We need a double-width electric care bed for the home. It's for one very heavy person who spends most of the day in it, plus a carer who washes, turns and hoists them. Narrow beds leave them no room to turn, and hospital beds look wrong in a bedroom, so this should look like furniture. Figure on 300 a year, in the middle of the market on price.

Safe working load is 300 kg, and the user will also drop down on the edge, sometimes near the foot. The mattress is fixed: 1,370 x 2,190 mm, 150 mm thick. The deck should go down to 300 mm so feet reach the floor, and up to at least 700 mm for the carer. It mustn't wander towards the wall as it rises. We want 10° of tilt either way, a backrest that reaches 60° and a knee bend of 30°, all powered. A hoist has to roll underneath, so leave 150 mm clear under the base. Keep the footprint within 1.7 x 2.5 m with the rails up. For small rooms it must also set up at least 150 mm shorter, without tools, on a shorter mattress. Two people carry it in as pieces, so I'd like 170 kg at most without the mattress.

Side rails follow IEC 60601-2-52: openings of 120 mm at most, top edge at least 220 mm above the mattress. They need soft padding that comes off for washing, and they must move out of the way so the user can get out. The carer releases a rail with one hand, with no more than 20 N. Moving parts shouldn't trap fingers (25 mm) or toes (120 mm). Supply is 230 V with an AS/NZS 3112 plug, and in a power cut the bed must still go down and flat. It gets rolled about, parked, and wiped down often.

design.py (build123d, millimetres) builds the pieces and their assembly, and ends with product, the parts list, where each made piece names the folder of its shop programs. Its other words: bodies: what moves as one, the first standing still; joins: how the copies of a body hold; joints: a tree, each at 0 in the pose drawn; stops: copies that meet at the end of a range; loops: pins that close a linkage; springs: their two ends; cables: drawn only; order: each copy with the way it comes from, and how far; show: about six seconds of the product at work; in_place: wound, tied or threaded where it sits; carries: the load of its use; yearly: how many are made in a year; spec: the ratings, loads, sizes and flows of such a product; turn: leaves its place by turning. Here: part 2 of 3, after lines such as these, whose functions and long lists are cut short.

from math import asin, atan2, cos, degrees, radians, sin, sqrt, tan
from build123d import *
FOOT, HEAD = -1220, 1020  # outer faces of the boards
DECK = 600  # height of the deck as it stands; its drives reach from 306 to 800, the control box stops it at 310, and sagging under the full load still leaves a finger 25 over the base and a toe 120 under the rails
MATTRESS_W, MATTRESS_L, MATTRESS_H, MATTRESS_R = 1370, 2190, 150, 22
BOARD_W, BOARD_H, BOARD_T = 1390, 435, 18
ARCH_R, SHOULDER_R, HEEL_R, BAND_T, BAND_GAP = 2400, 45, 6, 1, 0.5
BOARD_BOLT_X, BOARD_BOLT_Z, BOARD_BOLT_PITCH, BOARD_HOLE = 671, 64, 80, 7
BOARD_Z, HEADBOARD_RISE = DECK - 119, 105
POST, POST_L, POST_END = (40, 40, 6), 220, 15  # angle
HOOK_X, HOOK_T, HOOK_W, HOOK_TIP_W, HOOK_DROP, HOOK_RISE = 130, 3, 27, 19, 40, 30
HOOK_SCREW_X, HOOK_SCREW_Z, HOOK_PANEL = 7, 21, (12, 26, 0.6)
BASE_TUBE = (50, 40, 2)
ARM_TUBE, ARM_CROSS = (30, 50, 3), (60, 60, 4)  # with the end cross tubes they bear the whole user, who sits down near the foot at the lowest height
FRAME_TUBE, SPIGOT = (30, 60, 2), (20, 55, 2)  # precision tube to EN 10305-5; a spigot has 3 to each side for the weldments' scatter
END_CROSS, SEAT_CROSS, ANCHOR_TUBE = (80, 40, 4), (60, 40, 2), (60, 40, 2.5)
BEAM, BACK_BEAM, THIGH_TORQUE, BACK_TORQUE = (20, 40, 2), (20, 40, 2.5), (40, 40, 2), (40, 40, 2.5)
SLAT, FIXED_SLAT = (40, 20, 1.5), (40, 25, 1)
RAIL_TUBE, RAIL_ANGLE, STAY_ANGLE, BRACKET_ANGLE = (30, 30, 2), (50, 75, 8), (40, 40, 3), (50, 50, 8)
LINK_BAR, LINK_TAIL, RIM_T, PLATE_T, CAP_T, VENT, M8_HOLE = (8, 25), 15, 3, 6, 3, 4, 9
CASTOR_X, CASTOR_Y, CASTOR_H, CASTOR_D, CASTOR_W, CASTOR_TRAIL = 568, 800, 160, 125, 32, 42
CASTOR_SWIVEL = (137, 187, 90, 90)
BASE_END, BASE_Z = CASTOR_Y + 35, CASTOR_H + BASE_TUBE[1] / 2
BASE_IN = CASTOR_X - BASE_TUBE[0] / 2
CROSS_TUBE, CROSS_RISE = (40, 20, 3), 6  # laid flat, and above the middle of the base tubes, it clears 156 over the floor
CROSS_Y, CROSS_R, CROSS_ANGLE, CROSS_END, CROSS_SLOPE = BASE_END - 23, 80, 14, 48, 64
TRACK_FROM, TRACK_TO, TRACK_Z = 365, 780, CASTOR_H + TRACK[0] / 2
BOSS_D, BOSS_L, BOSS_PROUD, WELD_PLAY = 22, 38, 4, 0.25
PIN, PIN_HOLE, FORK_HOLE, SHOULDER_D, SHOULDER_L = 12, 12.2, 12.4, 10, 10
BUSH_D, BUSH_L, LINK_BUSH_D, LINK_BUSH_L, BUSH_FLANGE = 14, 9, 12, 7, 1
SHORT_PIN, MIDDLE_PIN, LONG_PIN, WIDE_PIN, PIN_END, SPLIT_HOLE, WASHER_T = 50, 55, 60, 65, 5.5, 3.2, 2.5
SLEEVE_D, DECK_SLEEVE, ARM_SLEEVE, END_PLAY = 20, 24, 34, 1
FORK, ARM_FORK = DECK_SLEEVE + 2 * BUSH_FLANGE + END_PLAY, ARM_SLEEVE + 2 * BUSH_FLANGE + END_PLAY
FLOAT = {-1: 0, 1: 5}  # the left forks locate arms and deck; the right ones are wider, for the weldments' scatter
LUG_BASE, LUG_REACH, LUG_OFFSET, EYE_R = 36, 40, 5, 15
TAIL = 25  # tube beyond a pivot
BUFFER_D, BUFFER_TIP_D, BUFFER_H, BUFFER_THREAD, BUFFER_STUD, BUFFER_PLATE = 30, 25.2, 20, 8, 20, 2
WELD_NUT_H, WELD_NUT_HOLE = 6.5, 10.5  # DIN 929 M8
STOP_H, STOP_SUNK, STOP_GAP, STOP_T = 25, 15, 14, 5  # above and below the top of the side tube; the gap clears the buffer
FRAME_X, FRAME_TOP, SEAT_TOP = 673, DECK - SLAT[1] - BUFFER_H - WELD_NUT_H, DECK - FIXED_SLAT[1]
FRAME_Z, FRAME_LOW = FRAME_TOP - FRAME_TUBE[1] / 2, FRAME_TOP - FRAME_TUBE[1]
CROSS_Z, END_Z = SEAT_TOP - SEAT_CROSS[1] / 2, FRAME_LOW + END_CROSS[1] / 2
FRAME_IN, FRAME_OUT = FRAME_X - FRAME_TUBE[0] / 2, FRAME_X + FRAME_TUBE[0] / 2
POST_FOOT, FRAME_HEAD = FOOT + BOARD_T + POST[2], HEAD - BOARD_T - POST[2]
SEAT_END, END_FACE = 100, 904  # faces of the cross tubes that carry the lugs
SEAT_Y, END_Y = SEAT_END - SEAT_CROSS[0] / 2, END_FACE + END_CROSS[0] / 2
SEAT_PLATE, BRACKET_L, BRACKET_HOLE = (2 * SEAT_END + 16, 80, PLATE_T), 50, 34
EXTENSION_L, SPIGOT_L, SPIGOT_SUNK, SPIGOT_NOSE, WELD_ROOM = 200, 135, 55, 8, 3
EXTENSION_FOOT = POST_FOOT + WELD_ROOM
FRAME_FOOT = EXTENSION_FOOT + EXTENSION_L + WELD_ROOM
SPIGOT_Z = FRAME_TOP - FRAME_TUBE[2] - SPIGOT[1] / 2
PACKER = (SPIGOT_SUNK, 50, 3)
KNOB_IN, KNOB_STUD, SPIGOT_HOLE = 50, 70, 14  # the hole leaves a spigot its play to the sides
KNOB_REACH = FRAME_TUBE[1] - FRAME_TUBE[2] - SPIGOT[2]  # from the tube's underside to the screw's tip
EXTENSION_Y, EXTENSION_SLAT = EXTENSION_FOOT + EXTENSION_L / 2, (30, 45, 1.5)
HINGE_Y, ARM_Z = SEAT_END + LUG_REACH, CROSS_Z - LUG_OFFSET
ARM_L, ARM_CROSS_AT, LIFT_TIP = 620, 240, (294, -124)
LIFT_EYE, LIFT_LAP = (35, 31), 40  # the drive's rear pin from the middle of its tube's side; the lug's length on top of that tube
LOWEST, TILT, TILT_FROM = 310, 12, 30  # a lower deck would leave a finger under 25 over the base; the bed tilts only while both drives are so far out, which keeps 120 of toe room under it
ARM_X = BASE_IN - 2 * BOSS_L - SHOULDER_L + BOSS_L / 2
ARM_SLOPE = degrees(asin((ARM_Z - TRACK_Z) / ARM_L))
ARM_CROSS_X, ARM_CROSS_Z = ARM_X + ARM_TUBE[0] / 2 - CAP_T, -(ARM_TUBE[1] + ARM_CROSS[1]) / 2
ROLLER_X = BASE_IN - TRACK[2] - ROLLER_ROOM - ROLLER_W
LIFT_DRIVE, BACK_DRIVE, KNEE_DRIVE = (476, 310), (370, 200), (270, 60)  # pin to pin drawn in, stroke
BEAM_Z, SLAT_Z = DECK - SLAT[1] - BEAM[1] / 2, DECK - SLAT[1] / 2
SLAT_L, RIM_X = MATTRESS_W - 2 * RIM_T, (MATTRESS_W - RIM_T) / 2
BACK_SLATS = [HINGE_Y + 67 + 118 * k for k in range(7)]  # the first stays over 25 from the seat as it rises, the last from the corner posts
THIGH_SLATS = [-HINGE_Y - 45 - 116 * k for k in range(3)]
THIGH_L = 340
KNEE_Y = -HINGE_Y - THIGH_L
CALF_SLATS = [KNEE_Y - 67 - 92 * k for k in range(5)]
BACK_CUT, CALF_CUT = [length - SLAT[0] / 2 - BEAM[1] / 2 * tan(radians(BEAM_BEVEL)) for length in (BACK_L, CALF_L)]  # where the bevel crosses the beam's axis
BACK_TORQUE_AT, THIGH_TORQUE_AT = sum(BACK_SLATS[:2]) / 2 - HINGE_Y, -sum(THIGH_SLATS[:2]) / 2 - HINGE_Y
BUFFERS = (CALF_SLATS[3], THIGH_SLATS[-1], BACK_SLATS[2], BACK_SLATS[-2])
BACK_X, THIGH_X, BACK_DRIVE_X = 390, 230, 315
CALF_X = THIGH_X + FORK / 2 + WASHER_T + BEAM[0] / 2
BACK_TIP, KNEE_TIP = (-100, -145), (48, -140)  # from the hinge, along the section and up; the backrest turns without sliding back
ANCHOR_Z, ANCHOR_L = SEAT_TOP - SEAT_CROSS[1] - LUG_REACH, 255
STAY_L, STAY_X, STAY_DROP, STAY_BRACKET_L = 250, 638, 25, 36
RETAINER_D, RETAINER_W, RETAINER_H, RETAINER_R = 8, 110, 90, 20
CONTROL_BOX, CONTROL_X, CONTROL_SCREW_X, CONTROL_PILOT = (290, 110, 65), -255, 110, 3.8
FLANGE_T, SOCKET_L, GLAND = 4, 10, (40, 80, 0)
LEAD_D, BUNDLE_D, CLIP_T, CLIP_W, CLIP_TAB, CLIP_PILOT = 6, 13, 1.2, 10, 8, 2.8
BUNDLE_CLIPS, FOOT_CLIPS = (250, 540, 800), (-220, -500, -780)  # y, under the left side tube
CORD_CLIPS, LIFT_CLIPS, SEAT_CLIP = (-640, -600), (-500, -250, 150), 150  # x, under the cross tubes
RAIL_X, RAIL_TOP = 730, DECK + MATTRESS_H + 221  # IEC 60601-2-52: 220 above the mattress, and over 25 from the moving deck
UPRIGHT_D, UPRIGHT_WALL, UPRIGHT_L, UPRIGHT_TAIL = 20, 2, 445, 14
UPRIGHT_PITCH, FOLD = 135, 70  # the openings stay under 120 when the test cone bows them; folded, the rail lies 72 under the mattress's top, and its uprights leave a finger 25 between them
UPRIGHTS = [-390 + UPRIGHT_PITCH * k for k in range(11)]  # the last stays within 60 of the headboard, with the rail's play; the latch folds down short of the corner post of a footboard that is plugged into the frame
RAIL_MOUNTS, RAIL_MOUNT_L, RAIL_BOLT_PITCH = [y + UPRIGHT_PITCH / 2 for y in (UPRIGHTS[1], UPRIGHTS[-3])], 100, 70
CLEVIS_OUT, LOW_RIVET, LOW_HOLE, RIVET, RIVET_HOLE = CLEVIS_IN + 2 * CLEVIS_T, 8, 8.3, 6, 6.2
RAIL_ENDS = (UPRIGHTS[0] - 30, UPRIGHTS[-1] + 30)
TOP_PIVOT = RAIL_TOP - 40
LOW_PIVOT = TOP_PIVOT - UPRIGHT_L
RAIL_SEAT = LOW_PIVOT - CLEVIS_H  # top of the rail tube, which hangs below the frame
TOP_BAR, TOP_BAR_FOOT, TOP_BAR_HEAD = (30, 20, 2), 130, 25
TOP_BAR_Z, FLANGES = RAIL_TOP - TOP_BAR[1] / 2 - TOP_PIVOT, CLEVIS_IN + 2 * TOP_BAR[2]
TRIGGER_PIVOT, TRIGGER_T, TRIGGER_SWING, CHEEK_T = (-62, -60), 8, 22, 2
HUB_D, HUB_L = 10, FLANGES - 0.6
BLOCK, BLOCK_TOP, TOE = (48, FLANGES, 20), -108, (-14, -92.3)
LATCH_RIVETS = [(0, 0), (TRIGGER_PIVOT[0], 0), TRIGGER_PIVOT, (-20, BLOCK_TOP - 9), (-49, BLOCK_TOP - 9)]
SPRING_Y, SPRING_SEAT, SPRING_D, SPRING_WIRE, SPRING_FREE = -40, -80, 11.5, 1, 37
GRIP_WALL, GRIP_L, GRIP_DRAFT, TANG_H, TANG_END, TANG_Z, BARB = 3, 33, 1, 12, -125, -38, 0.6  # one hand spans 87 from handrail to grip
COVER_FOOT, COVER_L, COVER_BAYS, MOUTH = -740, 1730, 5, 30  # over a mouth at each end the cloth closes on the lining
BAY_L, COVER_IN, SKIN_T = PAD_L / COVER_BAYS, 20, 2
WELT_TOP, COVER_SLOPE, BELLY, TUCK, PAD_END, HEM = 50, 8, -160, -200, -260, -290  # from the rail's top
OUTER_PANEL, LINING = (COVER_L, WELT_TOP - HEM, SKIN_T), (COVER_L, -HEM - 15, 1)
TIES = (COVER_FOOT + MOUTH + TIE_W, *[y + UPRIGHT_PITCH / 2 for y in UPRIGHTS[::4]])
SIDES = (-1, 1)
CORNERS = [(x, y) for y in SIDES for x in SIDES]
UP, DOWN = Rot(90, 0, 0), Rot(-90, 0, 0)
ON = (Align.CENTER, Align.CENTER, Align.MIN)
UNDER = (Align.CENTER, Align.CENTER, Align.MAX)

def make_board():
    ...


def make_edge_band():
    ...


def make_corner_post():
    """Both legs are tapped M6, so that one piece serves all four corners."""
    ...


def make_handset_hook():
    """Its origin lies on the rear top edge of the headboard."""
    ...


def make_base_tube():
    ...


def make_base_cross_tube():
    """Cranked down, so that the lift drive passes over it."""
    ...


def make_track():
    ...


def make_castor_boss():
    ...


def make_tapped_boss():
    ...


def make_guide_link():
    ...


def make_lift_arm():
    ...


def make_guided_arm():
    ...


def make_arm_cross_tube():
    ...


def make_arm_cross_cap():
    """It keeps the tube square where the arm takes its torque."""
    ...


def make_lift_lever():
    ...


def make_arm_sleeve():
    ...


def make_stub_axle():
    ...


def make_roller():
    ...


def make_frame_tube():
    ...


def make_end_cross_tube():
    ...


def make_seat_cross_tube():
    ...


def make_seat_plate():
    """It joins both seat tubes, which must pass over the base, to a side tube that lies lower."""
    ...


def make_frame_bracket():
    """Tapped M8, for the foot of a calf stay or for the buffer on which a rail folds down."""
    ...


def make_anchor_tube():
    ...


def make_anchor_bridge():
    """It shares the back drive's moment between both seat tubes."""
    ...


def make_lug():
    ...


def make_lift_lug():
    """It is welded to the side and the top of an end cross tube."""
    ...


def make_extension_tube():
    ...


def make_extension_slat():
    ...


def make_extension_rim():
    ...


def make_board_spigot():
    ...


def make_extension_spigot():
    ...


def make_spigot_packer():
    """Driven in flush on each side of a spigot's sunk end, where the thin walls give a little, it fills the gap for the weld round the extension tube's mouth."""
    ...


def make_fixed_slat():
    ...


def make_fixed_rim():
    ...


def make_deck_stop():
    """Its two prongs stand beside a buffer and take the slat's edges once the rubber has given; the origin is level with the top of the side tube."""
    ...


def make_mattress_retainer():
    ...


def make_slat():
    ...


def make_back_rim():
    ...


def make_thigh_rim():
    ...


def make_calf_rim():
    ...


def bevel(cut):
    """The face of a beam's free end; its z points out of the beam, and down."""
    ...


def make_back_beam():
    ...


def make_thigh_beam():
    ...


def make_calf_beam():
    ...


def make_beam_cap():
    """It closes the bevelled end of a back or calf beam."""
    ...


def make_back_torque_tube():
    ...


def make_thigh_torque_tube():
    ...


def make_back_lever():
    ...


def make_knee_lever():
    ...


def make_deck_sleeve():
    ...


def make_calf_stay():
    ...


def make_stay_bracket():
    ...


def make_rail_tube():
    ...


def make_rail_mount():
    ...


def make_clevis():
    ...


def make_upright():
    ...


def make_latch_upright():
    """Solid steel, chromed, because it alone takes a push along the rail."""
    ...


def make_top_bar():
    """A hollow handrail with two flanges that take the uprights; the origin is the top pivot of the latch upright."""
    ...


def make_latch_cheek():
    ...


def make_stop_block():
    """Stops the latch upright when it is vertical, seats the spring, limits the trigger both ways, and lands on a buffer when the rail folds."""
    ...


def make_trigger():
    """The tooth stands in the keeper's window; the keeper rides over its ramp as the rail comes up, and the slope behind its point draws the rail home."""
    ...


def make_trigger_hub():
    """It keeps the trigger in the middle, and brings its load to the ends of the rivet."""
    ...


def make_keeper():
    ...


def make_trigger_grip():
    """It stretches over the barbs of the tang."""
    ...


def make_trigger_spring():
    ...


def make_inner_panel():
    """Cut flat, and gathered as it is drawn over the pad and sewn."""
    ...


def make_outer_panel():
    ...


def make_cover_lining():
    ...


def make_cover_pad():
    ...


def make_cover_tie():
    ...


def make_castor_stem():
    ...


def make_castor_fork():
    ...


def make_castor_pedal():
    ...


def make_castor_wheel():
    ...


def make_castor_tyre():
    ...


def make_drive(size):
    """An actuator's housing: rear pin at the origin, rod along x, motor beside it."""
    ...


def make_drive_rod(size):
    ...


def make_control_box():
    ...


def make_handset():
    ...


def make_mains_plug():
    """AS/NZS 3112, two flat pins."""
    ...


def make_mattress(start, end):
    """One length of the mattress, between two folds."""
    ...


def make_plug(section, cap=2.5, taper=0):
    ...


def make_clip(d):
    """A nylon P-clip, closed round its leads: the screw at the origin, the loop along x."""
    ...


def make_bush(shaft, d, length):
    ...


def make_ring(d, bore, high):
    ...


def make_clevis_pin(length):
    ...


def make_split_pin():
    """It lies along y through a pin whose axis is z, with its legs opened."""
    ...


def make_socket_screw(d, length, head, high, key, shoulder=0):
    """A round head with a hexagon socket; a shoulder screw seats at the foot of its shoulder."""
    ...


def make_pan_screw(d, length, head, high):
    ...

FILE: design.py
def hexagon(across, high):
    with BuildPart() as prism:
        with BuildSketch():
            RegularPolygon(across / 2, 6, major_radius=False)
        extrude(amount=high)
    return prism.part


def make_rail_bolt():
    with BuildPart() as bolt:
        add(hexagon(13, 5.3))
        Cylinder(4, 20, align=UNDER)
    return bolt.part

def make_lock_nut():
    with BuildPart() as nut:
        add(hexagon(13, 6.8))
        Cylinder(6, 9.2, align=ON)
        Hole(4)
    return nut.part


def make_weld_nut():
    with BuildPart() as nut:
        add(hexagon(14, WELD_NUT_H))
        Hole(4)
    return nut.part


def make_hand_screw():
    with BuildPart() as knob:
        with BuildSketch(Plane.XY.offset(13)) as star:
            Circle(20)
            with PolarLocations(22.4, 7):
                Circle(6, mode=Mode.SUBTRACT)
            fillet(star.vertices(), 2.4)
        extrude(amount=13)
        Cylinder(7, 13, align=ON)
        Cylinder(4, KNOB_STUD, align=UNDER)
    return knob.part


def make_rivet(d, grip):
    head, high = 0.875 * d, 0.6 * d
    with BuildPart() as rivet:
        with BuildSketch(Plane.XZ):
            with BuildLine():
                Polyline((head, 0), (d / 2, 0), (d / 2, -grip), (head, -grip))
                RadiusArc((head, -grip), (0, -grip - high), 0.94 * d)
                Line((0, -grip - high), (0, high))
                RadiusArc((0, high), (head, 0), 0.94 * d)
            make_face()
        revolve()
    return rivet.part


def make_buffer():
    with BuildPart() as buffer:
        with Locations((0, 0, -BUFFER_H / 2)):
            Cone(BUFFER_TIP_D / 2, BUFFER_D / 2, BUFFER_H)
        fillet(buffer.edges().group_by(Axis.Z)[0], 0.06 * BUFFER_D)
        Cylinder(BUFFER_D / 2 - 1, BUFFER_PLATE, align=UNDER, mode=Mode.SUBTRACT)
    return buffer.part


def make_buffer_stud():
    with BuildPart() as stud:
        Cylinder(BUFFER_THREAD / 2, BUFFER_STUD, align=ON)
        chamfer(stud.edges().group_by(Axis.Z)[-1], 0.1 * BUFFER_THREAD)
        Cylinder(BUFFER_D / 2 - 1, BUFFER_PLATE, align=UNDER)
    return stud.part


# ---------- Places ----------
def lay(x, y, z, way=1, rise=0):
    """Lays a piece's x along the bed, toward the head (1) or the foot (-1), rising by so many degrees."""
    return Pos(x, y, z) * Rot(0, 0, 90 * way) * Rot(0, -rise, 0)


def across(x, point, way):
    """Points a piece's z to the right (1) or the left (-1), in line with the point."""
    return Pos(x, point.Y, point.Z) * Rot(0, 90 * way, 0)


def beneath(x, y, z, turn):
    return Pos(x, y, z) * Rot(0, 0, turn) * Rot(180, 0, 0)


def spot(place, along=0, up=0):
    return (place * Pos(along, 0, up)).position


def aim(x, start, end):
    """Lays a piece's x from one pivot toward another."""
    run = end - start
    return lay(x, start.Y, start.Z, 1 if run.Y > 0 else -1, degrees(atan2(run.Z, abs(run.Y))))


def ends(place, start, end):
    return [place * Pos(start, 0, 0) * Rot(0, 0, 180), place * Pos(end, 0, 0)]


def pair(place, gap):
    """The two plates of a fork."""
    return [place * Pos(0, 0, side * (gap + PLATE_T) / 2) for side in SIDES]


def anchor(tip, size, way):
    """Where the rear pin of a drawn-in deck drive lies."""
    return Vector(0, tip.Y - way * sqrt(size[0] ** 2 - (tip.Z - ANCHOR_Z) ** 2), ANCHOR_Z)


ARM = {y: lay(0, y * HINGE_Y, ARM_Z, y, -ARM_SLOPE) for y in SIDES}
BACK, THIGH, CALF = lay(0, HINGE_Y, BEAM_Z), lay(0, -HINGE_Y, BEAM_Z, -1), lay(0, KNEE_Y, BEAM_Z, -1)
LINK_FOOT, LINK_TOP = Vector(0, HINGE_Y, TRACK_Z), spot(ARM[1], ARM_L / 2)
STAY_TOP = Vector(0, CALF_SLATS[3], DECK - SLAT[1] - STAY_DROP)
STAY_FALL = STAY_TOP.Z - (FRAME_LOW - BRACKET_HOLE)
STAY_FOOT = STAY_TOP + Vector(0, sqrt(STAY_L ** 2 - STAY_FALL ** 2), -STAY_FALL)
LINK_X, STAY_BAR_X = [x - (SHOULDER_L + BUSH_FLANGE) / 2 for x in (BASE_IN - BOSS_L, STAY_X)]
DRIVES = {  # x, rear pin, front pin, size
    "foot lift": (0, Vector(0, LIFT_EYE[0] - END_FACE, END_Z + LIFT_EYE[1]), spot(ARM[-1], *LIFT_TIP), LIFT_DRIVE),
    "head lift": (0, Vector(0, END_FACE - LIFT_EYE[0], END_Z + LIFT_EYE[1]), spot(ARM[1], *LIFT_TIP), LIFT_DRIVE),
    "back": (BACK_DRIVE_X, anchor(spot(BACK, *BACK_TIP), BACK_DRIVE, 1), spot(BACK, *BACK_TIP), BACK_DRIVE),
    "knee": (0, anchor(spot(THIGH, *KNEE_TIP), KNEE_DRIVE, -1), spot(THIGH, *KNEE_TIP), KNEE_DRIVE)}
HOUSINGS = [aim(x, rear, front) for x, rear, front, _ in DRIVES.values()]
STROKES = [(front - rear).length - size[0] for _, rear, front, size in DRIVES.values()]
RODS = [place * Pos(out, 0, 0) for place, out in zip(HOUSINGS, STROKES)]
FORKS = [*[(lay(x * ARM_X, y * SEAT_END, CROSS_Z, y) * DOWN, ARM_FORK + FLOAT[x]) for x, y in CORNERS],
         *[(lay(x * (BACK_X if y > 0 else THIGH_X), y * SEAT_END, CROSS_Z, y) * UP, FORK + FLOAT[x]) for x, y in CORNERS],
         *[(lay(DRIVES[name][0], DRIVES[name][1].Y - way * LUG_OFFSET, ANCHOR_Z + LUG_REACH, way, -90) * UP, FORK) for name, way in (("back", 1), ("knee", -1))]]
ARM_SLEEVES = [(x * ARM_X, spot(ARM[y])) for x, y in CORNERS]
DECK_SLEEVES = [(x * at, spot(section)) for at, section in ((THIGH_X, THIGH), (BACK_X, BACK), (THIGH_X, CALF)) for x in SIDES]
ARM_GRIP, GRIP, KNEE_GRIP = ARM_FORK + 2 * PLATE_T, FORK + 2 * PLATE_T, FORK + WASHER_T + BEAM[0]
PINS = [  # underside of the head, grip
    *[(across(x + side * (ARM_GRIP + FLOAT[side]) / 2, at, side), ARM_GRIP + FLOAT[side]) for (x, at), side in zip(ARM_SLEEVES, 2 * SIDES)],
    *[(across(x * (CALF_X + BEAM[0] / 2), spot(CALF), x), KNEE_GRIP) for x in SIDES],
    *[(across(x - side * (GRIP + FLOAT[side]) / 2, at, -side), GRIP + FLOAT[side]) for (x, at), side in zip(DECK_SLEEVES[:4], 2 * SIDES)],
    *[(across(x - GRIP / 2, at, -1), GRIP) for x, *pins, _ in DRIVES.values() for at in pins]]
PIN_NAMES = {SHORT_PIN: "Short pin", MIDDLE_PIN: "Middle pin", LONG_PIN: "Long pin", WIDE_PIN: "Wide pin"}
PIN_LENGTHS = [min(length for length in PIN_NAMES if length > grip + WASHER_T + SPLIT_HOLE / 2 + PIN_END) for _, grip in PINS]

CASTORS = [Pos(x * CASTOR_X, y * CASTOR_Y, CASTOR_H) * Rot(0, 0, turn) for (x, y), turn in zip(CORNERS, CASTOR_SWIVEL)]
BOARDS = [Pos(0, FOOT + BOARD_T, BOARD_Z) * UP, Pos(0, HEAD - BOARD_T, BOARD_Z + HEADBOARD_RISE) * Rot(0, 0, 180) * UP]
POST_Z = {-1: BOARD_Z + BOARD_BOLT_Z - BOARD_BOLT_PITCH / 2 - POST_END + POST_L / 2, 1: BOARD_Z + HEADBOARD_RISE + BOARD_BOLT_Z + BOARD_BOLT_PITCH / 2 + POST_END - POST_L / 2}
POSTS = [Location(Plane((x * BOARD_W / 2, FOOT + BOARD_T if y < 0 else HEAD - BOARD_T, POST_Z[y]), x_dir=(0, 0, y), z_dir=(0, -y, 0) if x > 0 else (-x, 0, 0))) for x, y in CORNERS]
HOOK = Pos(HOOK_X, HEAD, BOARD_Z + HEADBOARD_RISE + BOARD_H - ARCH_R + sqrt(ARCH_R ** 2 - (HOOK_X - HOOK_W / 2) ** 2))
LATCHES = [lay(x * RAIL_X, UPRIGHTS[0], TOP_PIVOT) for x in SIDES]
RAIL_Z = RAIL_SEAT - RAIL_TUBE[1] / 2
REST = spot(lay(0, UPRIGHTS[0], LOW_PIVOT, -1, 90 - FOLD), UPRIGHT_L) + Vector(0, -(UPRIGHT_D + BLOCK[0]) / 2, BLOCK_TOP - BLOCK[2] - BUFFER_H)  # under the folded stop block
BUFFER_SEATS = [*[beneath(x * FRAME_X, y, FRAME_TOP + WELD_NUT_H, 0) for y in BUFFERS for x in SIDES], *[beneath(x * (FRAME_OUT + BRACKET_HOLE), REST.Y, REST.Z, 0) for x in SIDES]]
SPIGOTS = [lay(x * FRAME_X, y, SPIGOT_Z) for y in (FRAME_FOOT - WELD_ROOM, POST_FOOT) for x in SIDES]
RAIL_BOLTS = [(x, Vector(0, y + k * RAIL_BOLT_PITCH / 2, FRAME_Z)) for x in SIDES for y in RAIL_MOUNTS for k in SIDES]

COVERS = [lay(x * RAIL_X, COVER_FOOT + COVER_L / 2, RAIL_TOP, -x) for x in SIDES]
SIDEWAYS = Location(Plane.YZ)
CONTROL = Pos(CONTROL_X, 0, SEAT_TOP - SEAT_CROSS[1])
KNOBS = [beneath(x * FRAME_X, mouth + KNOB_IN, FRAME_LOW, 0) for mouth in (FRAME_FOOT, EXTENSION_FOOT) for x in SIDES]
CLIPS = [*[beneath(-FRAME_X, y, FRAME_LOW, 90) for y in BUNDLE_CLIPS + FOOT_CLIPS], beneath(SEAT_CLIP, -SEAT_Y, CONTROL.position.Z, 90),
         *[beneath(x, y, FRAME_LOW, turn) for xs, y, turn in ((LIFT_CLIPS[:2], -END_Y, 0), (LIFT_CLIPS, END_Y, 0), (CORD_CLIPS, END_Y, 90)) for x in xs]]
BUNDLE, FOOT_SIDE, BACK_CLIP, FOOT_END, HEAD_END, MAINS_CLIP, HANDSET_CLIP = CLIPS[:3], CLIPS[3:6], CLIPS[6:7], CLIPS[7:9], CLIPS[9:12], CLIPS[12:13], CLIPS[13:]
PLUG_AT = Vector(CORD_CLIPS[0], HEAD + 250, 0)

if __name__ == "__main__":
    lug, washer, tapped_boss, lock_nut = make_lug(), make_ring(24, 13, WASHER_T), make_tapped_boss(), make_lock_nut()
    bush, link_bush = make_bush(PIN, BUSH_D, BUSH_L), make_bush(SHOULDER_D, LINK_BUSH_D, LINK_BUSH_L)
    slat, clevis, upright, tie, weld_nut, bracket = make_slat(), make_clevis(), make_upright(), make_cover_tie(), make_weld_nut(), make_frame_bracket()
    inner_panel, split_pin, beam_plug = make_inner_panel(), make_split_pin(), make_plug(BEAM)
    low_rivet, top_rivet = make_rivet(LOW_RIVET, CLEVIS_OUT), make_rivet(RIVET, FLANGES)
    assembly = Compound(children=[
        *[lay(x * CASTOR_X, 0, BASE_Z) * make_base_tube() for x in SIDES],  # Base tube
        *[Pos(0, y * CROSS_Y, BASE_Z + CROSS_RISE) * make_base_cross_tube() for y in SIDES],  # Base cross tube
        *[lay(x * BASE_IN, y * (TRACK_FROM + TRACK_TO) / 2, TRACK_Z, x) * DOWN * make_track() for x, y in CORNERS],  # Track
        *[place * Rot(180, 0, 0) * make_castor_boss() for place in CASTORS],  # Castor boss
        *[end * make_plug(BASE_TUBE) for x in SIDES for end in ends(lay(x * CASTOR_X, 0, BASE_Z), -BASE_END, BASE_END)],  # Base plug
        *[place * make_castor_stem() for place in CASTORS],  # Castor stem
        *[place * make_castor_fork() for place in CASTORS],  # Castor fork
        *[place * make_castor_pedal() for place in CASTORS],  # Castor pedal
        *[place * make_castor_wheel() for place in CASTORS],  # Castor wheel
        *[place * make_castor_tyre() for place in CASTORS],  # Castor tyre
        *[Pos(x * ARM_X, 0, 0) * ARM[-1] * make_lift_arm() for x in SIDES],  # Lift arm
        *[Pos(x * ARM_X, 0, 0) * ARM[1] * make_guided_arm() for x in SIDES],  # Guided arm
        *[ARM[y] * Pos(ARM_CROSS_AT, 0, ARM_CROSS_Z) * Rot(0, 0, 90) * make_arm_cross_tube() for y in SIDES],  # Arm cross tube
        *[place * make_lift_lever() for y in SIDES for place in pair(ARM[y] * Pos(ARM_CROSS_AT, 0, ARM_CROSS_Z) * UP, FORK)],  # Lift lever
        *[across(x + ARM_SLEEVE / 2, at, 1) * make_arm_sleeve() for x, at in ARM_SLEEVES],  # Arm sleeve
        *[across(x * ROLLER_X, spot(ARM[y], ARM_L), x) * make_stub_axle() for x, y in CORNERS],  # Stub axle
        *[across(x * ROLLER_X, spot(ARM[y], ARM_L), -x) * make_roller() for x, y in CORNERS],  # Roller
        *[end * make_plug(ARM_TUBE) for x, y in CORNERS for end in ends(Pos(x * ARM_X, 0, 0) * ARM[y], -TAIL, ARM_L + TAIL)],  # Arm plug
        *[Pos(x * (ARM_CROSS_X + CAP_T / 2), 0, 0) * ARM[y] * Pos(ARM_CROSS_AT, 0, ARM_CROSS_Z) * UP * make_arm_cross_cap() for x, y in CORNERS],  # Arm cross cap
        *[across(x * (BASE_IN - BOSS_L), LINK_FOOT, -x) * tapped_boss for x in SIDES],  # Tapped boss
        *[across(x * (ARM_X + BOSS_L / 2), LINK_TOP, x) * tapped_boss for x in SIDES],  # Tapped boss
        *[aim(x * LINK_X, LINK_FOOT, LINK_TOP) * make_guide_link() for x in SIDES],  # Guide link
        *[lay(x * FRAME_X, 0, FRAME_Z) * make_frame_tube() for x in SIDES],  # Frame tube
        *[Pos(0, y * END_Y, END_Z) * make_end_cross_tube() for y in SIDES],  # End cross tube
        *[Pos(0, y * SEAT_Y, CROSS_Z) * make_seat_cross_tube() for y in SIDES],  # Seat cross tube
        *[Pos(x * (FRAME_IN - PLATE_T / 2), 0, SEAT_TOP - SEAT_PLATE[1] / 2) * SIDEWAYS * make_seat_plate() for x in SIDES],  # Seat plate
        lay(BACK_DRIVE_X, -SEAT_END, CROSS_Z, -1) * make_anchor_tube(),  # Anchor tube-1
        lay(BACK_DRIVE_X, -SEAT_END - ANCHOR_L, CROSS_Z, -1) * make_plug(ANCHOR_TUBE),  # Anchor plug-1
        lay(BACK_DRIVE_X, 0, CROSS_Z) * make_anchor_bridge(),  # Anchor bridge-1
        *[place * lug for fork in FORKS for place in pair(*fork)],  # Lug
        *[place * make_lift_lug() for y in SIDES for place in pair(lay(0, y * END_FACE, END_Z, -y) * UP, FORK)],  # Lift lug
        *[lay(x * FRAME_X, EXTENSION_FOOT, FRAME_Z) * make_extension_tube() for x in SIDES],  # Extension tube
        *[place * make_extension_spigot() for place in SPIGOTS[:2]],  # Extension spigot
        *[place * Pos(-SPIGOT_SUNK / 2, side * (SPIGOT[0] + PACKER[2]) / 2, 0) * UP * make_spigot_packer() for place in SPIGOTS[:2] for side in SIDES],  # Spigot packer
        *[place * make_board_spigot() for place in SPIGOTS[2:]],  # Board spigot
        *[place * Pos(SPIGOT_L, 0, 0) * make_plug(SPIGOT, SPIGOT_NOSE, 25) for place in SPIGOTS],  # Spigot plug
        *[Pos(0, y * SEAT_Y, DECK - FIXED_SLAT[1] / 2) * make_fixed_slat() for y in SIDES],  # Fixed slat
        *[lay(x * RIM_X, 0, DECK - FIXED_SLAT[1] / 2) * make_fixed_rim() for x in SIDES],  # Fixed rim
        *[Pos(0, EXTENSION_Y + y * SEAT_Y, FRAME_TOP + EXTENSION_SLAT[1] / 2) * make_extension_slat() for y in SIDES],  # Extension slat
        *[lay(x * RIM_X, EXTENSION_Y, FRAME_TOP + EXTENSION_SLAT[1] / 2) * make_extension_rim() for x in SIDES],  # Extension rim
        *[lay(x * (MATTRESS_W + RETAINER_D) / 2, y, SEAT_TOP + WELD_ROOM) * make_mattress_retainer() for y in (0, EXTENSION_Y) for x in SIDES],  # Mattress retainer
        *[place * make_corner_post() for place in POSTS],  # Corner post
        *[place * weld_nut for place in KNOBS],  # Weld nut
        *[place * weld_nut for place in BUFFER_SEATS[:-2]],  # Weld nut
        *[place * Pos(0, 0, KNOB_STUD - KNOB_REACH) * make_hand_screw() for place in KNOBS],  # Hand screw
        *[Pos(x * (FRAME_IN - STOP_T / 2), y, FRAME_TOP) * SIDEWAYS * make_deck_stop() for y in BUFFERS for x in SIDES],  # Deck stop
        *[place * make_buffer() for place in BUFFER_SEATS],  # Buffer
        *[place * make_buffer_stud() for place in BUFFER_SEATS],  # Buffer stud
        *[place * make_board() for place in BOARDS],  # Board
        *[place * make_edge_band() for place in BOARDS],  # Edge band
        *[place * Pos(x * BOARD_BOLT_X, BOARD_BOLT_Z + z * BOARD_BOLT_PITCH / 2, BOARD_T) * make_socket_screw(6, 25, 17, 2, 4) for place in BOARDS for x, z in CORNERS],  # Board bolt
        *[Pos(0, y, SLAT_Z) * slat for y in THIGH_SLATS + BACK_SLATS + CALF_SLATS],  # Slat
        *[lay(x * RIM_X, THIGH_SLATS[1], SLAT_Z) * make_thigh_rim() for x in SIDES],  # Thigh rim
        *[lay(x * RIM_X, BACK_SLATS[3], SLAT_Z) * make_back_rim() for x in SIDES],  # Back rim
        *[lay(x * RIM_X, CALF_SLATS[2], SLAT_Z) * make_calf_rim() for x in SIDES],  # Calf rim
        *[Pos(x * THIGH_X, 0, 0) * THIGH * make_thigh_beam() for x in SIDES],  # Thigh beam
        *[Pos(x * BACK_X, 0, 0) * BACK * make_back_beam() for x in SIDES],  # Back beam
        *[Pos(x * CALF_X, 0, 0) * CALF * make_calf_beam() for x in SIDES],  # Calf beam
        *[end * beam_plug for x in SIDES for end in ends(Pos(x * THIGH_X, 0, 0) * THIGH, -TAIL, THIGH_L + TAIL)],  # Beam plug
        *[lay(x * CALF_X, KNEE_Y + TAIL, BEAM_Z) * beam_plug for x in SIDES],  # Beam plug
        *[lay(x * BACK_X, HINGE_Y - TAIL, BEAM_Z, -1) * make_plug(BACK_BEAM) for x in SIDES],  # Back plug
        *[Pos(x * at, 0, 0) * section * bevel(cut) * Pos(0, 0, CAP_T / 2) * make_beam_cap() for at, section, cut in ((BACK_X, BACK, BACK_CUT), (CALF_X, CALF, CALF_CUT)) for x in SIDES],  # Beam cap
        Pos(spot(THIGH, THIGH_TORQUE_AT)) * make_thigh_torque_tube(),  # Thigh torque tube-1
        Pos(spot(BACK, BACK_TORQUE_AT)) * make_back_torque_tube(),  # Back torque tube-1
        *[place * make_knee_lever() for place in pair(THIGH * Pos(THIGH_TORQUE_AT, 0, 0) * UP, FORK)],  # Knee lever
        *[place * make_back_lever() for place in pair(Pos(BACK_DRIVE_X, 0, 0) * BACK * Pos(BACK_TORQUE_AT, 0, 0) * UP, FORK)],  # Back lever
        *[across(x + DECK_SLEEVE / 2, at, 1) * make_deck_sleeve() for x, at in DECK_SLEEVES],  # Deck sleeve

        *[lay(x * STAY_X, STAY_FOOT.Y, FRAME_LOW, x) * Rot(180, 0, 0) * bracket for x in SIDES],  # Frame bracket
        *[lay(x * FRAME_OUT, REST.Y, REST.Z - BRACKET_ANGLE[2], x) * UP * bracket for x in SIDES],  # Frame bracket
        *[lay(x * (STAY_X + STAY_ANGLE[2]), STAY_TOP.Y, STAY_TOP.Z + STAY_DROP, -x) * Rot(180, 0, 0) * make_stay_bracket() for x in SIDES],  # Stay bracket
        *[aim(x * STAY_BAR_X, STAY_FOOT, STAY_TOP) * make_calf_stay() for x in SIDES],  # Calf stay
        *[across(x + side * ARM_SLEEVE / 2, at, side) * bush for x, at in ARM_SLEEVES for side in SIDES],  # Bush
        *[across(x + side * DECK_SLEEVE / 2, at, side) * bush for x, at in DECK_SLEEVES for side in SIDES],  # Bush
        *[across(x * (LINK_X + LINK_BAR[0] / 2), at, x) * link_bush for at in (LINK_FOOT, LINK_TOP) for x in SIDES],  # Link bush
        *[across(x * (STAY_BAR_X + LINK_BAR[0] / 2), at, x) * link_bush for at in (STAY_FOOT, STAY_TOP) for x in SIDES],  # Link bush
        *[across(x * seat, at, x * way) * make_socket_screw(8, 13, 16, 7, 5, SHOULDER_L) for seat, at, way in (
            (BASE_IN - BOSS_L, LINK_FOOT, -1), (ARM_X + BOSS_L / 2, LINK_TOP, 1), (STAY_X, STAY_FOOT, -1), (STAY_X, STAY_TOP, -1)) for x in SIDES],  # Shoulder screw
        *[across(x * (STAY_X + STAY_ANGLE[2]), STAY_TOP, x) * lock_nut for x in SIDES],  # Lock nut
        *[place * make_clevis_pin(length) for (place, _), length in zip(PINS, PIN_LENGTHS) if length == SHORT_PIN],  # Short pin
        *[place * make_clevis_pin(length) for (place, _), length in zip(PINS, PIN_LENGTHS) if length == MIDDLE_PIN],  # Middle pin
        *[place * make_clevis_pin(length) for (place, _), length in zip(PINS, PIN_LENGTHS) if length == LONG_PIN],  # Long pin
        *[place * make_clevis_pin(length) for (place, _), length in zip(PINS, PIN_LENGTHS) if length == WIDE_PIN],  # Wide pin
        *[place * Pos(0, 0, -grip - WASHER_T) * washer for place, grip in PINS],  # Washer
        *[place * Pos(0, 0, -BEAM[0] - WASHER_T) * washer for place, _ in PINS[4:6]],  # Washer
        *[place * Pos(0, 0, PIN_END - length) * split_pin for (place, _), length in zip(PINS, PIN_LENGTHS)],  # Split pin

        *[place * make_drive(LIFT_DRIVE) for place in HOUSINGS[:2]],  # Lift drive
        *[place * make_drive_rod(LIFT_DRIVE) for place in RODS[:2]],  # Lift rod
        HOUSINGS[2] * make_drive(BACK_DRIVE),  # Back drive-1
        RODS[2] * make_drive_rod(BACK_DRIVE),  # Back rod-1
        HOUSINGS[3] * make_drive(KNEE_DRIVE),  # Knee drive-1
        RODS[3] * make_drive_rod(KNEE_DRIVE),  # Knee rod-1
        CONTROL * make_control_box(),  # Control box-1
        *[CONTROL * Pos(x * CONTROL_SCREW_X, y * SEAT_Y, -FLANGE_T) * Rot(180, 0, 0) * make_pan_screw(4.8, 16, 9.1, 4) for x, y in CORNERS],  # Box screw
        *[place * make_clip(BUNDLE_D) for place in BUNDLE],  # Bundle clip
        *[place * make_clip(LEAD_D) for place in CLIPS[3:]],  # Lead clip
        *[place * Pos(0, 0, 2 * CLIP_T) * make_pan_screw(3.5, 9.5, 6.6, 2.9) for place in CLIPS[:7]],  # Clip screw
        *[place * Pos(0, 0, 2 * CLIP_T) * make_pan_screw(3, 6, 5.6, 2.4) for place in CLIPS[7:]],  # End clip screw
        HOOK * make_handset_hook(),  # Handset hook-1
        HOOK * make_handset(),  # Handset-1
        *[HOOK * Pos(x * HOOK_SCREW_X, -HOOK_T, HOOK_SCREW_Z) * UP * make_pan_screw(2.9, 9.5, 5.6, 2.4) for x in SIDES],  # Hook screw
        Pos(PLUG_AT) * make_mains_plug(),  # Mains plug-1
        *[lay(x * RAIL_X, 0, RAIL_Z) * make_rail_tube() for x in SIDES],  # Rail tube
        *[end * make_plug(RAIL_TUBE) for x in SIDES for end in ends(lay(x * RAIL_X, 0, RAIL_Z), *RAIL_ENDS)],  # Rail plug
        *[lay(x * FRAME_OUT, y, RAIL_SEAT, -x) * make_rail_mount() for x in SIDES for y in RAIL_MOUNTS],  # Rail mount
        *[across(x * (FRAME_OUT + RAIL_ANGLE[2]), at, x) * make_rail_bolt() for x, at in RAIL_BOLTS],  # Rail bolt
        *[across(x * FRAME_OUT, at, x) * tapped_boss for x, at in RAIL_BOLTS],  # Tapped boss
        *[lay(x * RAIL_X, y, RAIL_SEAT) * clevis for x in SIDES for y in UPRIGHTS],  # Clevis
        *[lay(x * RAIL_X, UPRIGHTS[0], LOW_PIVOT, 1, 90) * make_latch_upright() for x in SIDES],  # Latch upright
        *[lay(x * RAIL_X, y, LOW_PIVOT, 1, 90) * upright for x in SIDES for y in UPRIGHTS[1:]],  # Upright
        *[place * make_top_bar() for place in LATCHES],  # Top bar
        *[end * make_plug(TOP_BAR) for place in LATCHES for end in ends(place * Pos(0, 0, TOP_BAR_Z), -TOP_BAR_FOOT, UPRIGHTS[-1] - UPRIGHTS[0] + TOP_BAR_HEAD)],  # Top bar plug
        *[Pos(x * RAIL_X + CLEVIS_OUT / 2, y, LOW_PIVOT) * SIDEWAYS * low_rivet for x in SIDES for y in UPRIGHTS],  # Low rivet
        *[Pos(x * RAIL_X + FLANGES / 2, y, TOP_PIVOT) * SIDEWAYS * top_rivet for x in SIDES for y in UPRIGHTS[1:]],  # Top rivet
        *[place * UP * Pos(0, 0, side * (FLANGES + CHEEK_T) / 2) * make_latch_cheek() for place in LATCHES for side in SIDES],  # Latch cheek
        *[place * UP * Pos(y, z, FLANGES / 2 + CHEEK_T) * make_rivet(RIVET, FLANGES + 2 * CHEEK_T) for place in LATCHES for y, z in LATCH_RIVETS],  # Latch rivet
        *[place * make_stop_block() for place in LATCHES],  # Stop block
        *[place * Pos(SPRING_Y, 0, BLOCK_TOP) * make_socket_screw(5, 10, 8.5, 5, 4) for place in LATCHES],  # Spring screw
        *[place * Pos(SPRING_Y, 0, BLOCK_TOP) * make_trigger_spring() for place in LATCHES],  # Trigger spring
        *[place * UP * make_trigger() for place in LATCHES],  # Trigger
        *[place * UP * Pos(*TRIGGER_PIVOT, HUB_L / 2) * make_trigger_hub() for place in LATCHES],  # Trigger hub
        *[place * Pos(TANG_END + GRIP_L - GRIP_WALL, 0, TANG_Z) * Rot(0, -90, 0) * make_trigger_grip() for place in LATCHES],  # Trigger grip
        *[place * Pos(0, 0, TRIGGER_PIVOT[1]) * make_keeper() for place in LATCHES],  # Keeper
        *[place * inner_panel for place in COVERS],  # Inner panel
        *[place * Pos(0, COVER_IN + SKIN_T / 2, (WELT_TOP + HEM) / 2) * UP * make_outer_panel() for place in COVERS],  # Outer panel
        *[place * Pos(0, y * (COVER_IN - LINING[2] / 2), HEM + LINING[1] / 2) * UP * make_cover_lining() for place in COVERS for y in SIDES],  # Cover lining
        *[place * make_cover_pad() for place in COVERS],  # Cover pad
        *[lay(x * RAIL_X, y, RAIL_TOP, -x) * tie for x in SIDES for y in TIES],  # Cover tie
        Pos(0, 0, DECK) * make_mattress(FOOT, KNEE_Y),  # Mattress foot-1
        Pos(0, 0, DECK) * make_mattress(KNEE_Y, -HINGE_Y),  # Mattress thigh-1
        Pos(0, 0, DECK) * make_mattress(-HINGE_Y, HINGE_Y),  # Mattress seat-1
        Pos(0, 0, DECK) * make_mattress(HINGE_Y, HEAD),  # Mattress head-1
    ])


# ---------- The product ----------
def copies(name, first, last=None, step=1):
    return [f"{name}-{k}" for k in range(first, (last or first) + 1, step)]


def made(material, finish, *names):
    return {name: {"folder": name.lower().replace(" ", "_"), "material": material, "finish": finish} for name in names}


def bought(name, material, finish, grams, **more):
    return {"bought": name, "material": material, "finish": finish, "grams": grams, **more}


def thread(d, pitch, start, end, male=True):
    return [{"male": male, "d": d, "pitch": pitch, "from": [0, 0, start], "to": [0, 0, end]}]


def each(kind, parts, hosts):
    """Joins the parts to the hosts in turn, as many to each host."""
    return [[part, hosts[k * len(hosts) // len(parts)], kind] for k, part in enumerate(parts)]


def every(kind, parts, hosts):
    return [[part, host, kind] for part in parts for host in hosts]


def put(parts, way, travel=150):
    return {"put": parts, "from": list(way), "travel": travel}


def facing(parts, way, travel=70):
    """Every other part comes from the opposite way."""
    return [put(parts[::2], -Vector(way), travel), put(parts[1::2], way, travel)]


def members(steps):
    return [name for step in steps for name in (members(step["steps"]) if "steps" in step else step["put"]) if name[0] != "@"]


def fit(name, steps, way, travel):
    return [{"group": name, "steps": steps}, put(["@" + name], way, travel)]


def pinned(k):
    """Pin, washer and split pin of the k-th pivot."""
    length, way = PIN_LENGTHS[k - 1], PINS[k - 1][0].z_axis.direction
    pin = f"{PIN_NAMES[length]}-{PIN_LENGTHS[:k].count(length)}"
    pin_travel, washer_travel = (length + 2, 16) if k <= 10 else (130, 80)  # those of the drives pass a motor
    return [put([pin], way, pin_travel), put([f"Washer-{k}"], -way, washer_travel), {"put": [f"Split pin-{k}"], "in_place": "opened"}]


def joint(kind, name, on, moves, at, axis, **more):
    return {"name": name, "type": kind, "on": on, "moves": moves, "at": list(at), "axis": list(axis), **more}


def hinge(name, on, moves, at, axis=(1, 0, 0), **more):
    return joint("hinge", name, on, moves, at, axis, **more)


def lift(stroke):
    return {"foot lift": stroke, "head lift": stroke}


def hung(name, on, at, high):
    """What only hangs there, and is lifted off by hand."""
    return joint("slide", name, on, name, at, ABOVE, range=[0, high], loose=True)


def loop(a, b, at, **more):
    return {"between": [a, b], "at": list(at), "axis": [1, 0, 0], **more}


RIGHT, HEADWARD, ABOVE = Vector(1, 0, 0), Vector(0, 1, 0), Vector(0, 0, 1)
PAINT = "#b9ad96 paint"
CASTOR = "medical swivel castor 125 x 32, M12 x 25 stem, total lock, 150 kg rolling, 300 kg standing"
ACTUATOR = "care-bed linear actuator 24 V, {} N, stroke {}, self-locking, with end switches and {}"
ANTI_TRAP = "an anti-trap spline that only pushes"
MATTRESS = f"pressure-care mattress {MATTRESS_W} x {MATTRESS_L} x {MATTRESS_H}, foam in a zipped cover"
BUFFER = "rubber foot with stud 30 x 20, M8 x 20, 39 kg"
CONTROL_UNIT = ("power supply 230 V to 24 V, 8 A, 200 W, in a four-channel care-bed control box, fused, double insulated, IPX4, with a built-in sealed lead back-up battery 24 V 1.3 Ah "
                f"and its charger; set to run both lift drives in step by their Hall sensors, to stop the deck at {LOWEST} mm on its way down, to tilt {TILT} degrees at most, and to level the bed before either drive comes within {TILT_FROM} mm of its bottom")
DRIVE_PARTS = [("Lift drive-1", "Lift rod-1"), ("Lift drive-2", "Lift rod-2"), ("Back drive-1", "Back rod-1"), ("Knee drive-1", "Knee rod-1")]
ARMS, FRAME_TUBES, SEAT_TUBES = copies("Lift arm", 1, 2) + copies("Guided arm", 1, 2), copies("Frame tube", 1, 2), copies("Seat cross tube", 1, 2)
THIGH_BEAMS, BACK_BEAMS, CALF_BEAMS = [copies(name + " beam", 1, 2) for name in ("Thigh", "Back", "Calf")]
SLATS = {"Thigh": copies("Slat", 1, 3), "Back": copies("Slat", 4, 10), "Calf": copies("Slat", 11, 15)}
N, SITTING = len(UPRIGHTS), {"back": 195, "knee": 58}
UNSCREWED = round(360 * (KNOB_REACH + WELD_NUT_H) / 1.25)  # degrees until a hand screw leaves its nut


def castor(k):
    return [f"Castor {part}-{k}" for part in ("stem", "fork", "pedal", "wheel", "tyre")]


def arm_steps(y):
    k, along, up = y + 2, ARM[y].x_axis.direction, ARM[y].z_axis.direction
    return [{"put": [f"Arm cross tube-{(k + 1) // 2}"]}, put(copies("Lift lever", k, k + 1), RIGHT, 550), *facing(copies("Arm cross cap", k, k + 1), RIGHT),
            put(ARMS[k - 1:k + 1], up), *facing(copies("Arm sleeve", k, k + 1), RIGHT), *facing(copies("Stub axle", k, k + 1), RIGHT, 90),
            *(facing(copies("Tapped boss", 3, 4), RIGHT) if y > 0 else []), *facing(copies("Bush", 2 * k - 1, 2 * k + 2), RIGHT, 20),
            *facing(copies("Arm plug", 2 * k - 1, 2 * k + 2), along, 20), *facing(copies("Roller", k, k + 1), RIGHT, 25)]


def section_steps(name, *fittings):
    return [{"put": SLATS[name][:1]}, put([f"{name} rim-1"], -RIGHT), put(SLATS[name][1:], RIGHT), put([f"{name} rim-2"], RIGHT), put(copies(name + " beam", 1, 2), -ABOVE), *fittings]


def torque_steps(name, levers):
    return fit(name + " torque", [{"put": [name + " torque tube-1"]}, put(copies(levers, 1, 2), RIGHT, 300)], -ABOVE, 150)


def fixed_steps(name, k):
    return [*facing(copies(name + " rim", 1, 2), RIGHT), *facing(copies("Mattress retainer", k, k + 1), RIGHT)]


def rail_steps(k):
    def own(name, count):
        return copies(name, count * (k - 1) + 1, count * k)
    return [{"put": own("Rail tube", 1)}, put(own("Rail mount", 2) + own("Clevis", N), ABOVE), *facing(own("Rail plug", 2), HEADWARD, 20),
            *fit(f"latch upright {k}", [{"put": own("Latch upright", 1)}, put(own("Keeper", 1), -HEADWARD)], ABOVE, 60), put(own("Upright", N - 1), ABOVE, 60),
            put(own("Low rivet", N), RIGHT, 40), put(own("Top bar", 1), ABOVE, 60), put(own("Top rivet", N - 1), RIGHT, 40), *facing(own("Top bar plug", 2), HEADWARD, 20),
            put(own("Latch cheek", 2)[:1], -RIGHT, 40),
            *fit(f"trigger {k}", [{"put": own("Trigger", 1)}, put(own("Trigger hub", 1), RIGHT, 30), put(own("Trigger grip", 1), -HEADWARD, 50)], -ABOVE, 100),
            *fit(f"stop {k}", [{"put": own("Stop block", 1)}, put(own("Spring screw", 1), ABOVE, 20), put(own("Trigger spring", 1), ABOVE, 20)], -ABOVE, 60),
            put(own("Latch cheek", 2)[1:], RIGHT, 40), put(own("Latch rivet", 5), RIGHT, 40)]


def cover_steps(k):
    out = (2 * k - 3) * RIGHT
    return [{"put": [f"Inner panel-{k}"]}, put([f"Cover pad-{k}"], out, 80), put([f"Cover lining-{2 * k - 1}"], out, 80),
            *fit(f"outer panel {k}", [{"put": [f"Outer panel-{k}"]}, put([f"Cover lining-{2 * k}"], -out, 40)], out, 60)]


def ties(k):
    return copies("Cover tie", len(TIES) * (k - 1) + 1, len(TIES) * k)


def link_steps(name, k, first_bush):
    return [{"put": [f"{name}-{k}"]}, put(copies("Link bush", first_bush + k - 1, first_bush + k + 1, 2), (2 * k - 3) * RIGHT, 20)]


def drive_steps(k):
    return [put(list(DRIVE_PARTS[k]), -ABOVE, 80), *pinned(11 + 2 * k), *pinned(12 + 2 * k)]


base = [{"put": ["Base tube-1"]}, put(copies("Base cross tube", 1, 2), RIGHT), put(["Base tube-2"], RIGHT), put(copies("Track", 1, 4), ABOVE), put(copies("Tapped boss", 1, 2), ABOVE),
        put(copies("Castor boss", 1, 4), ABOVE), *facing(copies("Base plug", 1, 4), HEADWARD, 20)]

frame = [{"put": SEAT_TUBES[:1]}, put(["Anchor tube-1", "Anchor bridge-1"], ABOVE), put(SEAT_TUBES[1:], HEADWARD), *facing(copies("Seat plate", 1, 2), RIGHT), put(FRAME_TUBES[:1], -RIGHT),
         put(copies("End cross tube", 1, 2), RIGHT), put(FRAME_TUBES[1:], RIGHT), put(copies("Weld nut", 1, 2), -ABOVE), put(copies("Lug", 1, 20) + copies("Frame bracket", 1, 4), -ABOVE),
         put(copies("Lift lug", 1, 4) + copies("Weld nut", 5, 12) + copies("Deck stop", 1, 8) + copies("Fixed slat", 1, 2), ABOVE), put(copies("Corner post", 3, 4), HEADWARD),
         *fixed_steps("Fixed", 1), put(copies("Tapped boss", 5, 8), -RIGHT), put(copies("Tapped boss", 9, 12), RIGHT), put(["Anchor plug-1"], -HEADWARD, 20),
         *[put([f"Buffer-{k}", f"Buffer stud-{k}"], ABOVE, 40) for k in range(1, len(BUFFER_SEATS) + 1)]]
extension = [{"put": ["Extension tube-1"]}, put(copies("Extension slat", 1, 2), ABOVE), put(["Extension tube-2"], -ABOVE), *fixed_steps("Extension", 3),
             put(copies("Extension spigot", 1, 2), HEADWARD), put(copies("Spigot packer", 1, 4), HEADWARD, 200), put(copies("Weld nut", 3, 4), -ABOVE), put(copies("Spigot plug", 1, 2), HEADWARD, 20)]
footboard = [{"put": ["Board-1"]}, put(["Edge band-1"], HEADWARD, 40),
             *[step for k in (1, 2) for step in fit(f"post {k}", [{"put": [f"Corner post-{k}"]}, put([f"Board spigot-{k}"], HEADWARD), put([f"Spigot plug-{k + 2}"], HEADWARD, 20)], HEADWARD, 50)],
             put(copies("Board bolt", 1, 4), -HEADWARD, 40)]
headboard = [*fit("headboard", [{"put": ["Board-2"]}, put(["Edge band-2"], HEADWARD, 40)], HEADWARD, 100), put(copies("Board bolt", 5, 8), HEADWARD, 40)]
electrics = [put(["Control box-1"] + copies("Bundle clip", 1, 3) + copies("Lead clip", 1, 11), -ABOVE, 100),
             put(copies("Box screw", 1, 4) + copies("Clip screw", 1, 7) + copies("End clip screw", 1, 7), -ABOVE, 30)]
thigh = section_steps("Thigh", *torque_steps("Thigh", "Knee lever"), *facing(copies("Deck sleeve", 1, 2) + copies("Deck sleeve", 5, 6), RIGHT),
                      *facing(copies("Bush", 9, 12) + copies("Bush", 17, 20), RIGHT, 20), *facing(copies("Beam plug", 1, 4), -HEADWARD, 20))
back = section_steps("Back", put(copies("Beam cap", 1, 2), -ABOVE), *torque_steps("Back", "Back lever"), *facing(copies("Deck sleeve", 3, 4), RIGHT),
                     *facing(copies("Bush", 13, 16), RIGHT, 20), put(copies("Back plug", 1, 2), -HEADWARD, 20))
calf = section_steps("Calf", put(copies("Beam cap", 3, 4) + copies("Stay bracket", 1, 2), -ABOVE), put(copies("Beam plug", 5, 6), HEADWARD, 20))
handset = [{"put": ["Handset-1"]}, put(["Handset hook-1"], -HEADWARD), put(copies("Hook screw", 1, 2), -HEADWARD, 20)]
upper_frame = [
    *frame, *fit("thigh", thigh, ABOVE, 250), *pinned(7), *pinned(8),
    {"group": "backrest", "steps": back}, {**put(["@backrest"], ABOVE, 300), "turn": {"at": list(spot(BACK)), "axis": list(RIGHT), "angle": 60}}, *pinned(9), *pinned(10),
    *fit("calf", calf, ABOVE, 150), put(copies("Washer", 19, 20), -ABOVE, 50), *pinned(5), *pinned(6),
    *[step for k in (1, 2) for step in fit(f"stay {k}", link_steps("Calf stay", k, 5), -ABOVE, 150)],
    put(copies("Lock nut", 1, 2), -ABOVE, 100), *facing(copies("Shoulder screw", 5, 8), -RIGHT, 30), *drive_steps(2), *drive_steps(3), *electrics]
pins = {k: members(pinned(k)) for k in range(1, len(PINS) + 1)}

bodies = {
    "base": [],
    **{f"castor {k}": castor(k)[1:3] for k in range(1, 5)}, **{f"wheel {k}": castor(k)[3:] for k in range(1, 5)},
    **{f"link {k}": members(link_steps("Guide link", k, 1)) for k in (1, 2)}, **{f"stay {k}": members(link_steps("Calf stay", k, 5)) for k in (1, 2)},
    "foot arms": members(arm_steps(-1)) + pins[12], "head arms": members(arm_steps(1)) + pins[14] + copies("Shoulder screw", 3, 4),
    "frame": [*members(frame + electrics + headboard), *[name for k in (1, 2, 3, 4, 7, 8, 9, 10, 11, 13, 15, 17) for name in pins[k]], "Mattress seat-1",
              *copies("Shoulder screw", 5, 6),
              *[copy for name, count in (("Rail tube", 2), ("Rail plug", 4), ("Rail mount", 4), ("Rail bolt", 8), ("Clevis", 2 * N), ("Low rivet", 2 * N))
                for copy in copies(name, 1, count)]],
    "extension": members(extension), "footboard": members(footboard), **{f"hand screw {k}": [f"Hand screw-{k}"] for k in range(1, 5)},
    "handset": members(handset), "backrest": members(back) + pins[16] + ["Mattress head-1"], "thigh": members(thigh) + pins[18] + ["Mattress thigh-1"],
    "calf": members(calf) + pins[5] + pins[6] + copies("Washer", 19, 20) + copies("Shoulder screw", 7, 8) + copies("Lock nut", 1, 2) + ["Mattress foot-1"],
    **{f"{name} {part}": [copy] for name, parts in zip(DRIVES, DRIVE_PARTS) for part, copy in zip(("drive", "rod"), parts)}}
joints = [
    *[hinge(f"swivel {k}", "base", f"castor {k}", place.position, ABOVE) for k, place in enumerate(CASTORS, 1)],
    *[hinge(f"roll {k}", f"castor {k}", f"wheel {k}", spot(place, CASTOR_TRAIL, CASTOR_D / 2 - CASTOR_H), place.y_axis.direction) for k, place in enumerate(CASTORS, 1)],
    *[hinge(f"link {k}", "base", f"link {k}", LINK_FOOT + x * LINK_X * RIGHT) for k, x in enumerate(SIDES, 1)],
    hinge("arm middle", "link 1", "head arms", LINK_TOP - LINK_X * RIGHT), hinge("head pivot", "head arms", "frame", spot(ARM[1]) + ARM_X * RIGHT),
    hinge("foot pivot", "frame", "foot arms", spot(ARM[-1]) + ARM_X * RIGHT), hinge("back hinge", "frame", "backrest", spot(BACK) + BACK_X * RIGHT),
    hinge("thigh hinge", "frame", "thigh", spot(THIGH) + THIGH_X * RIGHT), hinge("knee hinge", "thigh", "calf", spot(CALF) + THIGH_X * RIGHT),
    *[hinge(f"stay {k}", "frame", f"stay {k}", STAY_FOOT + x * STAY_BAR_X * RIGHT) for k, x in enumerate(SIDES, 1)],
    hung("handset", "frame", HOOK.position, HOOK_DROP + 10)]
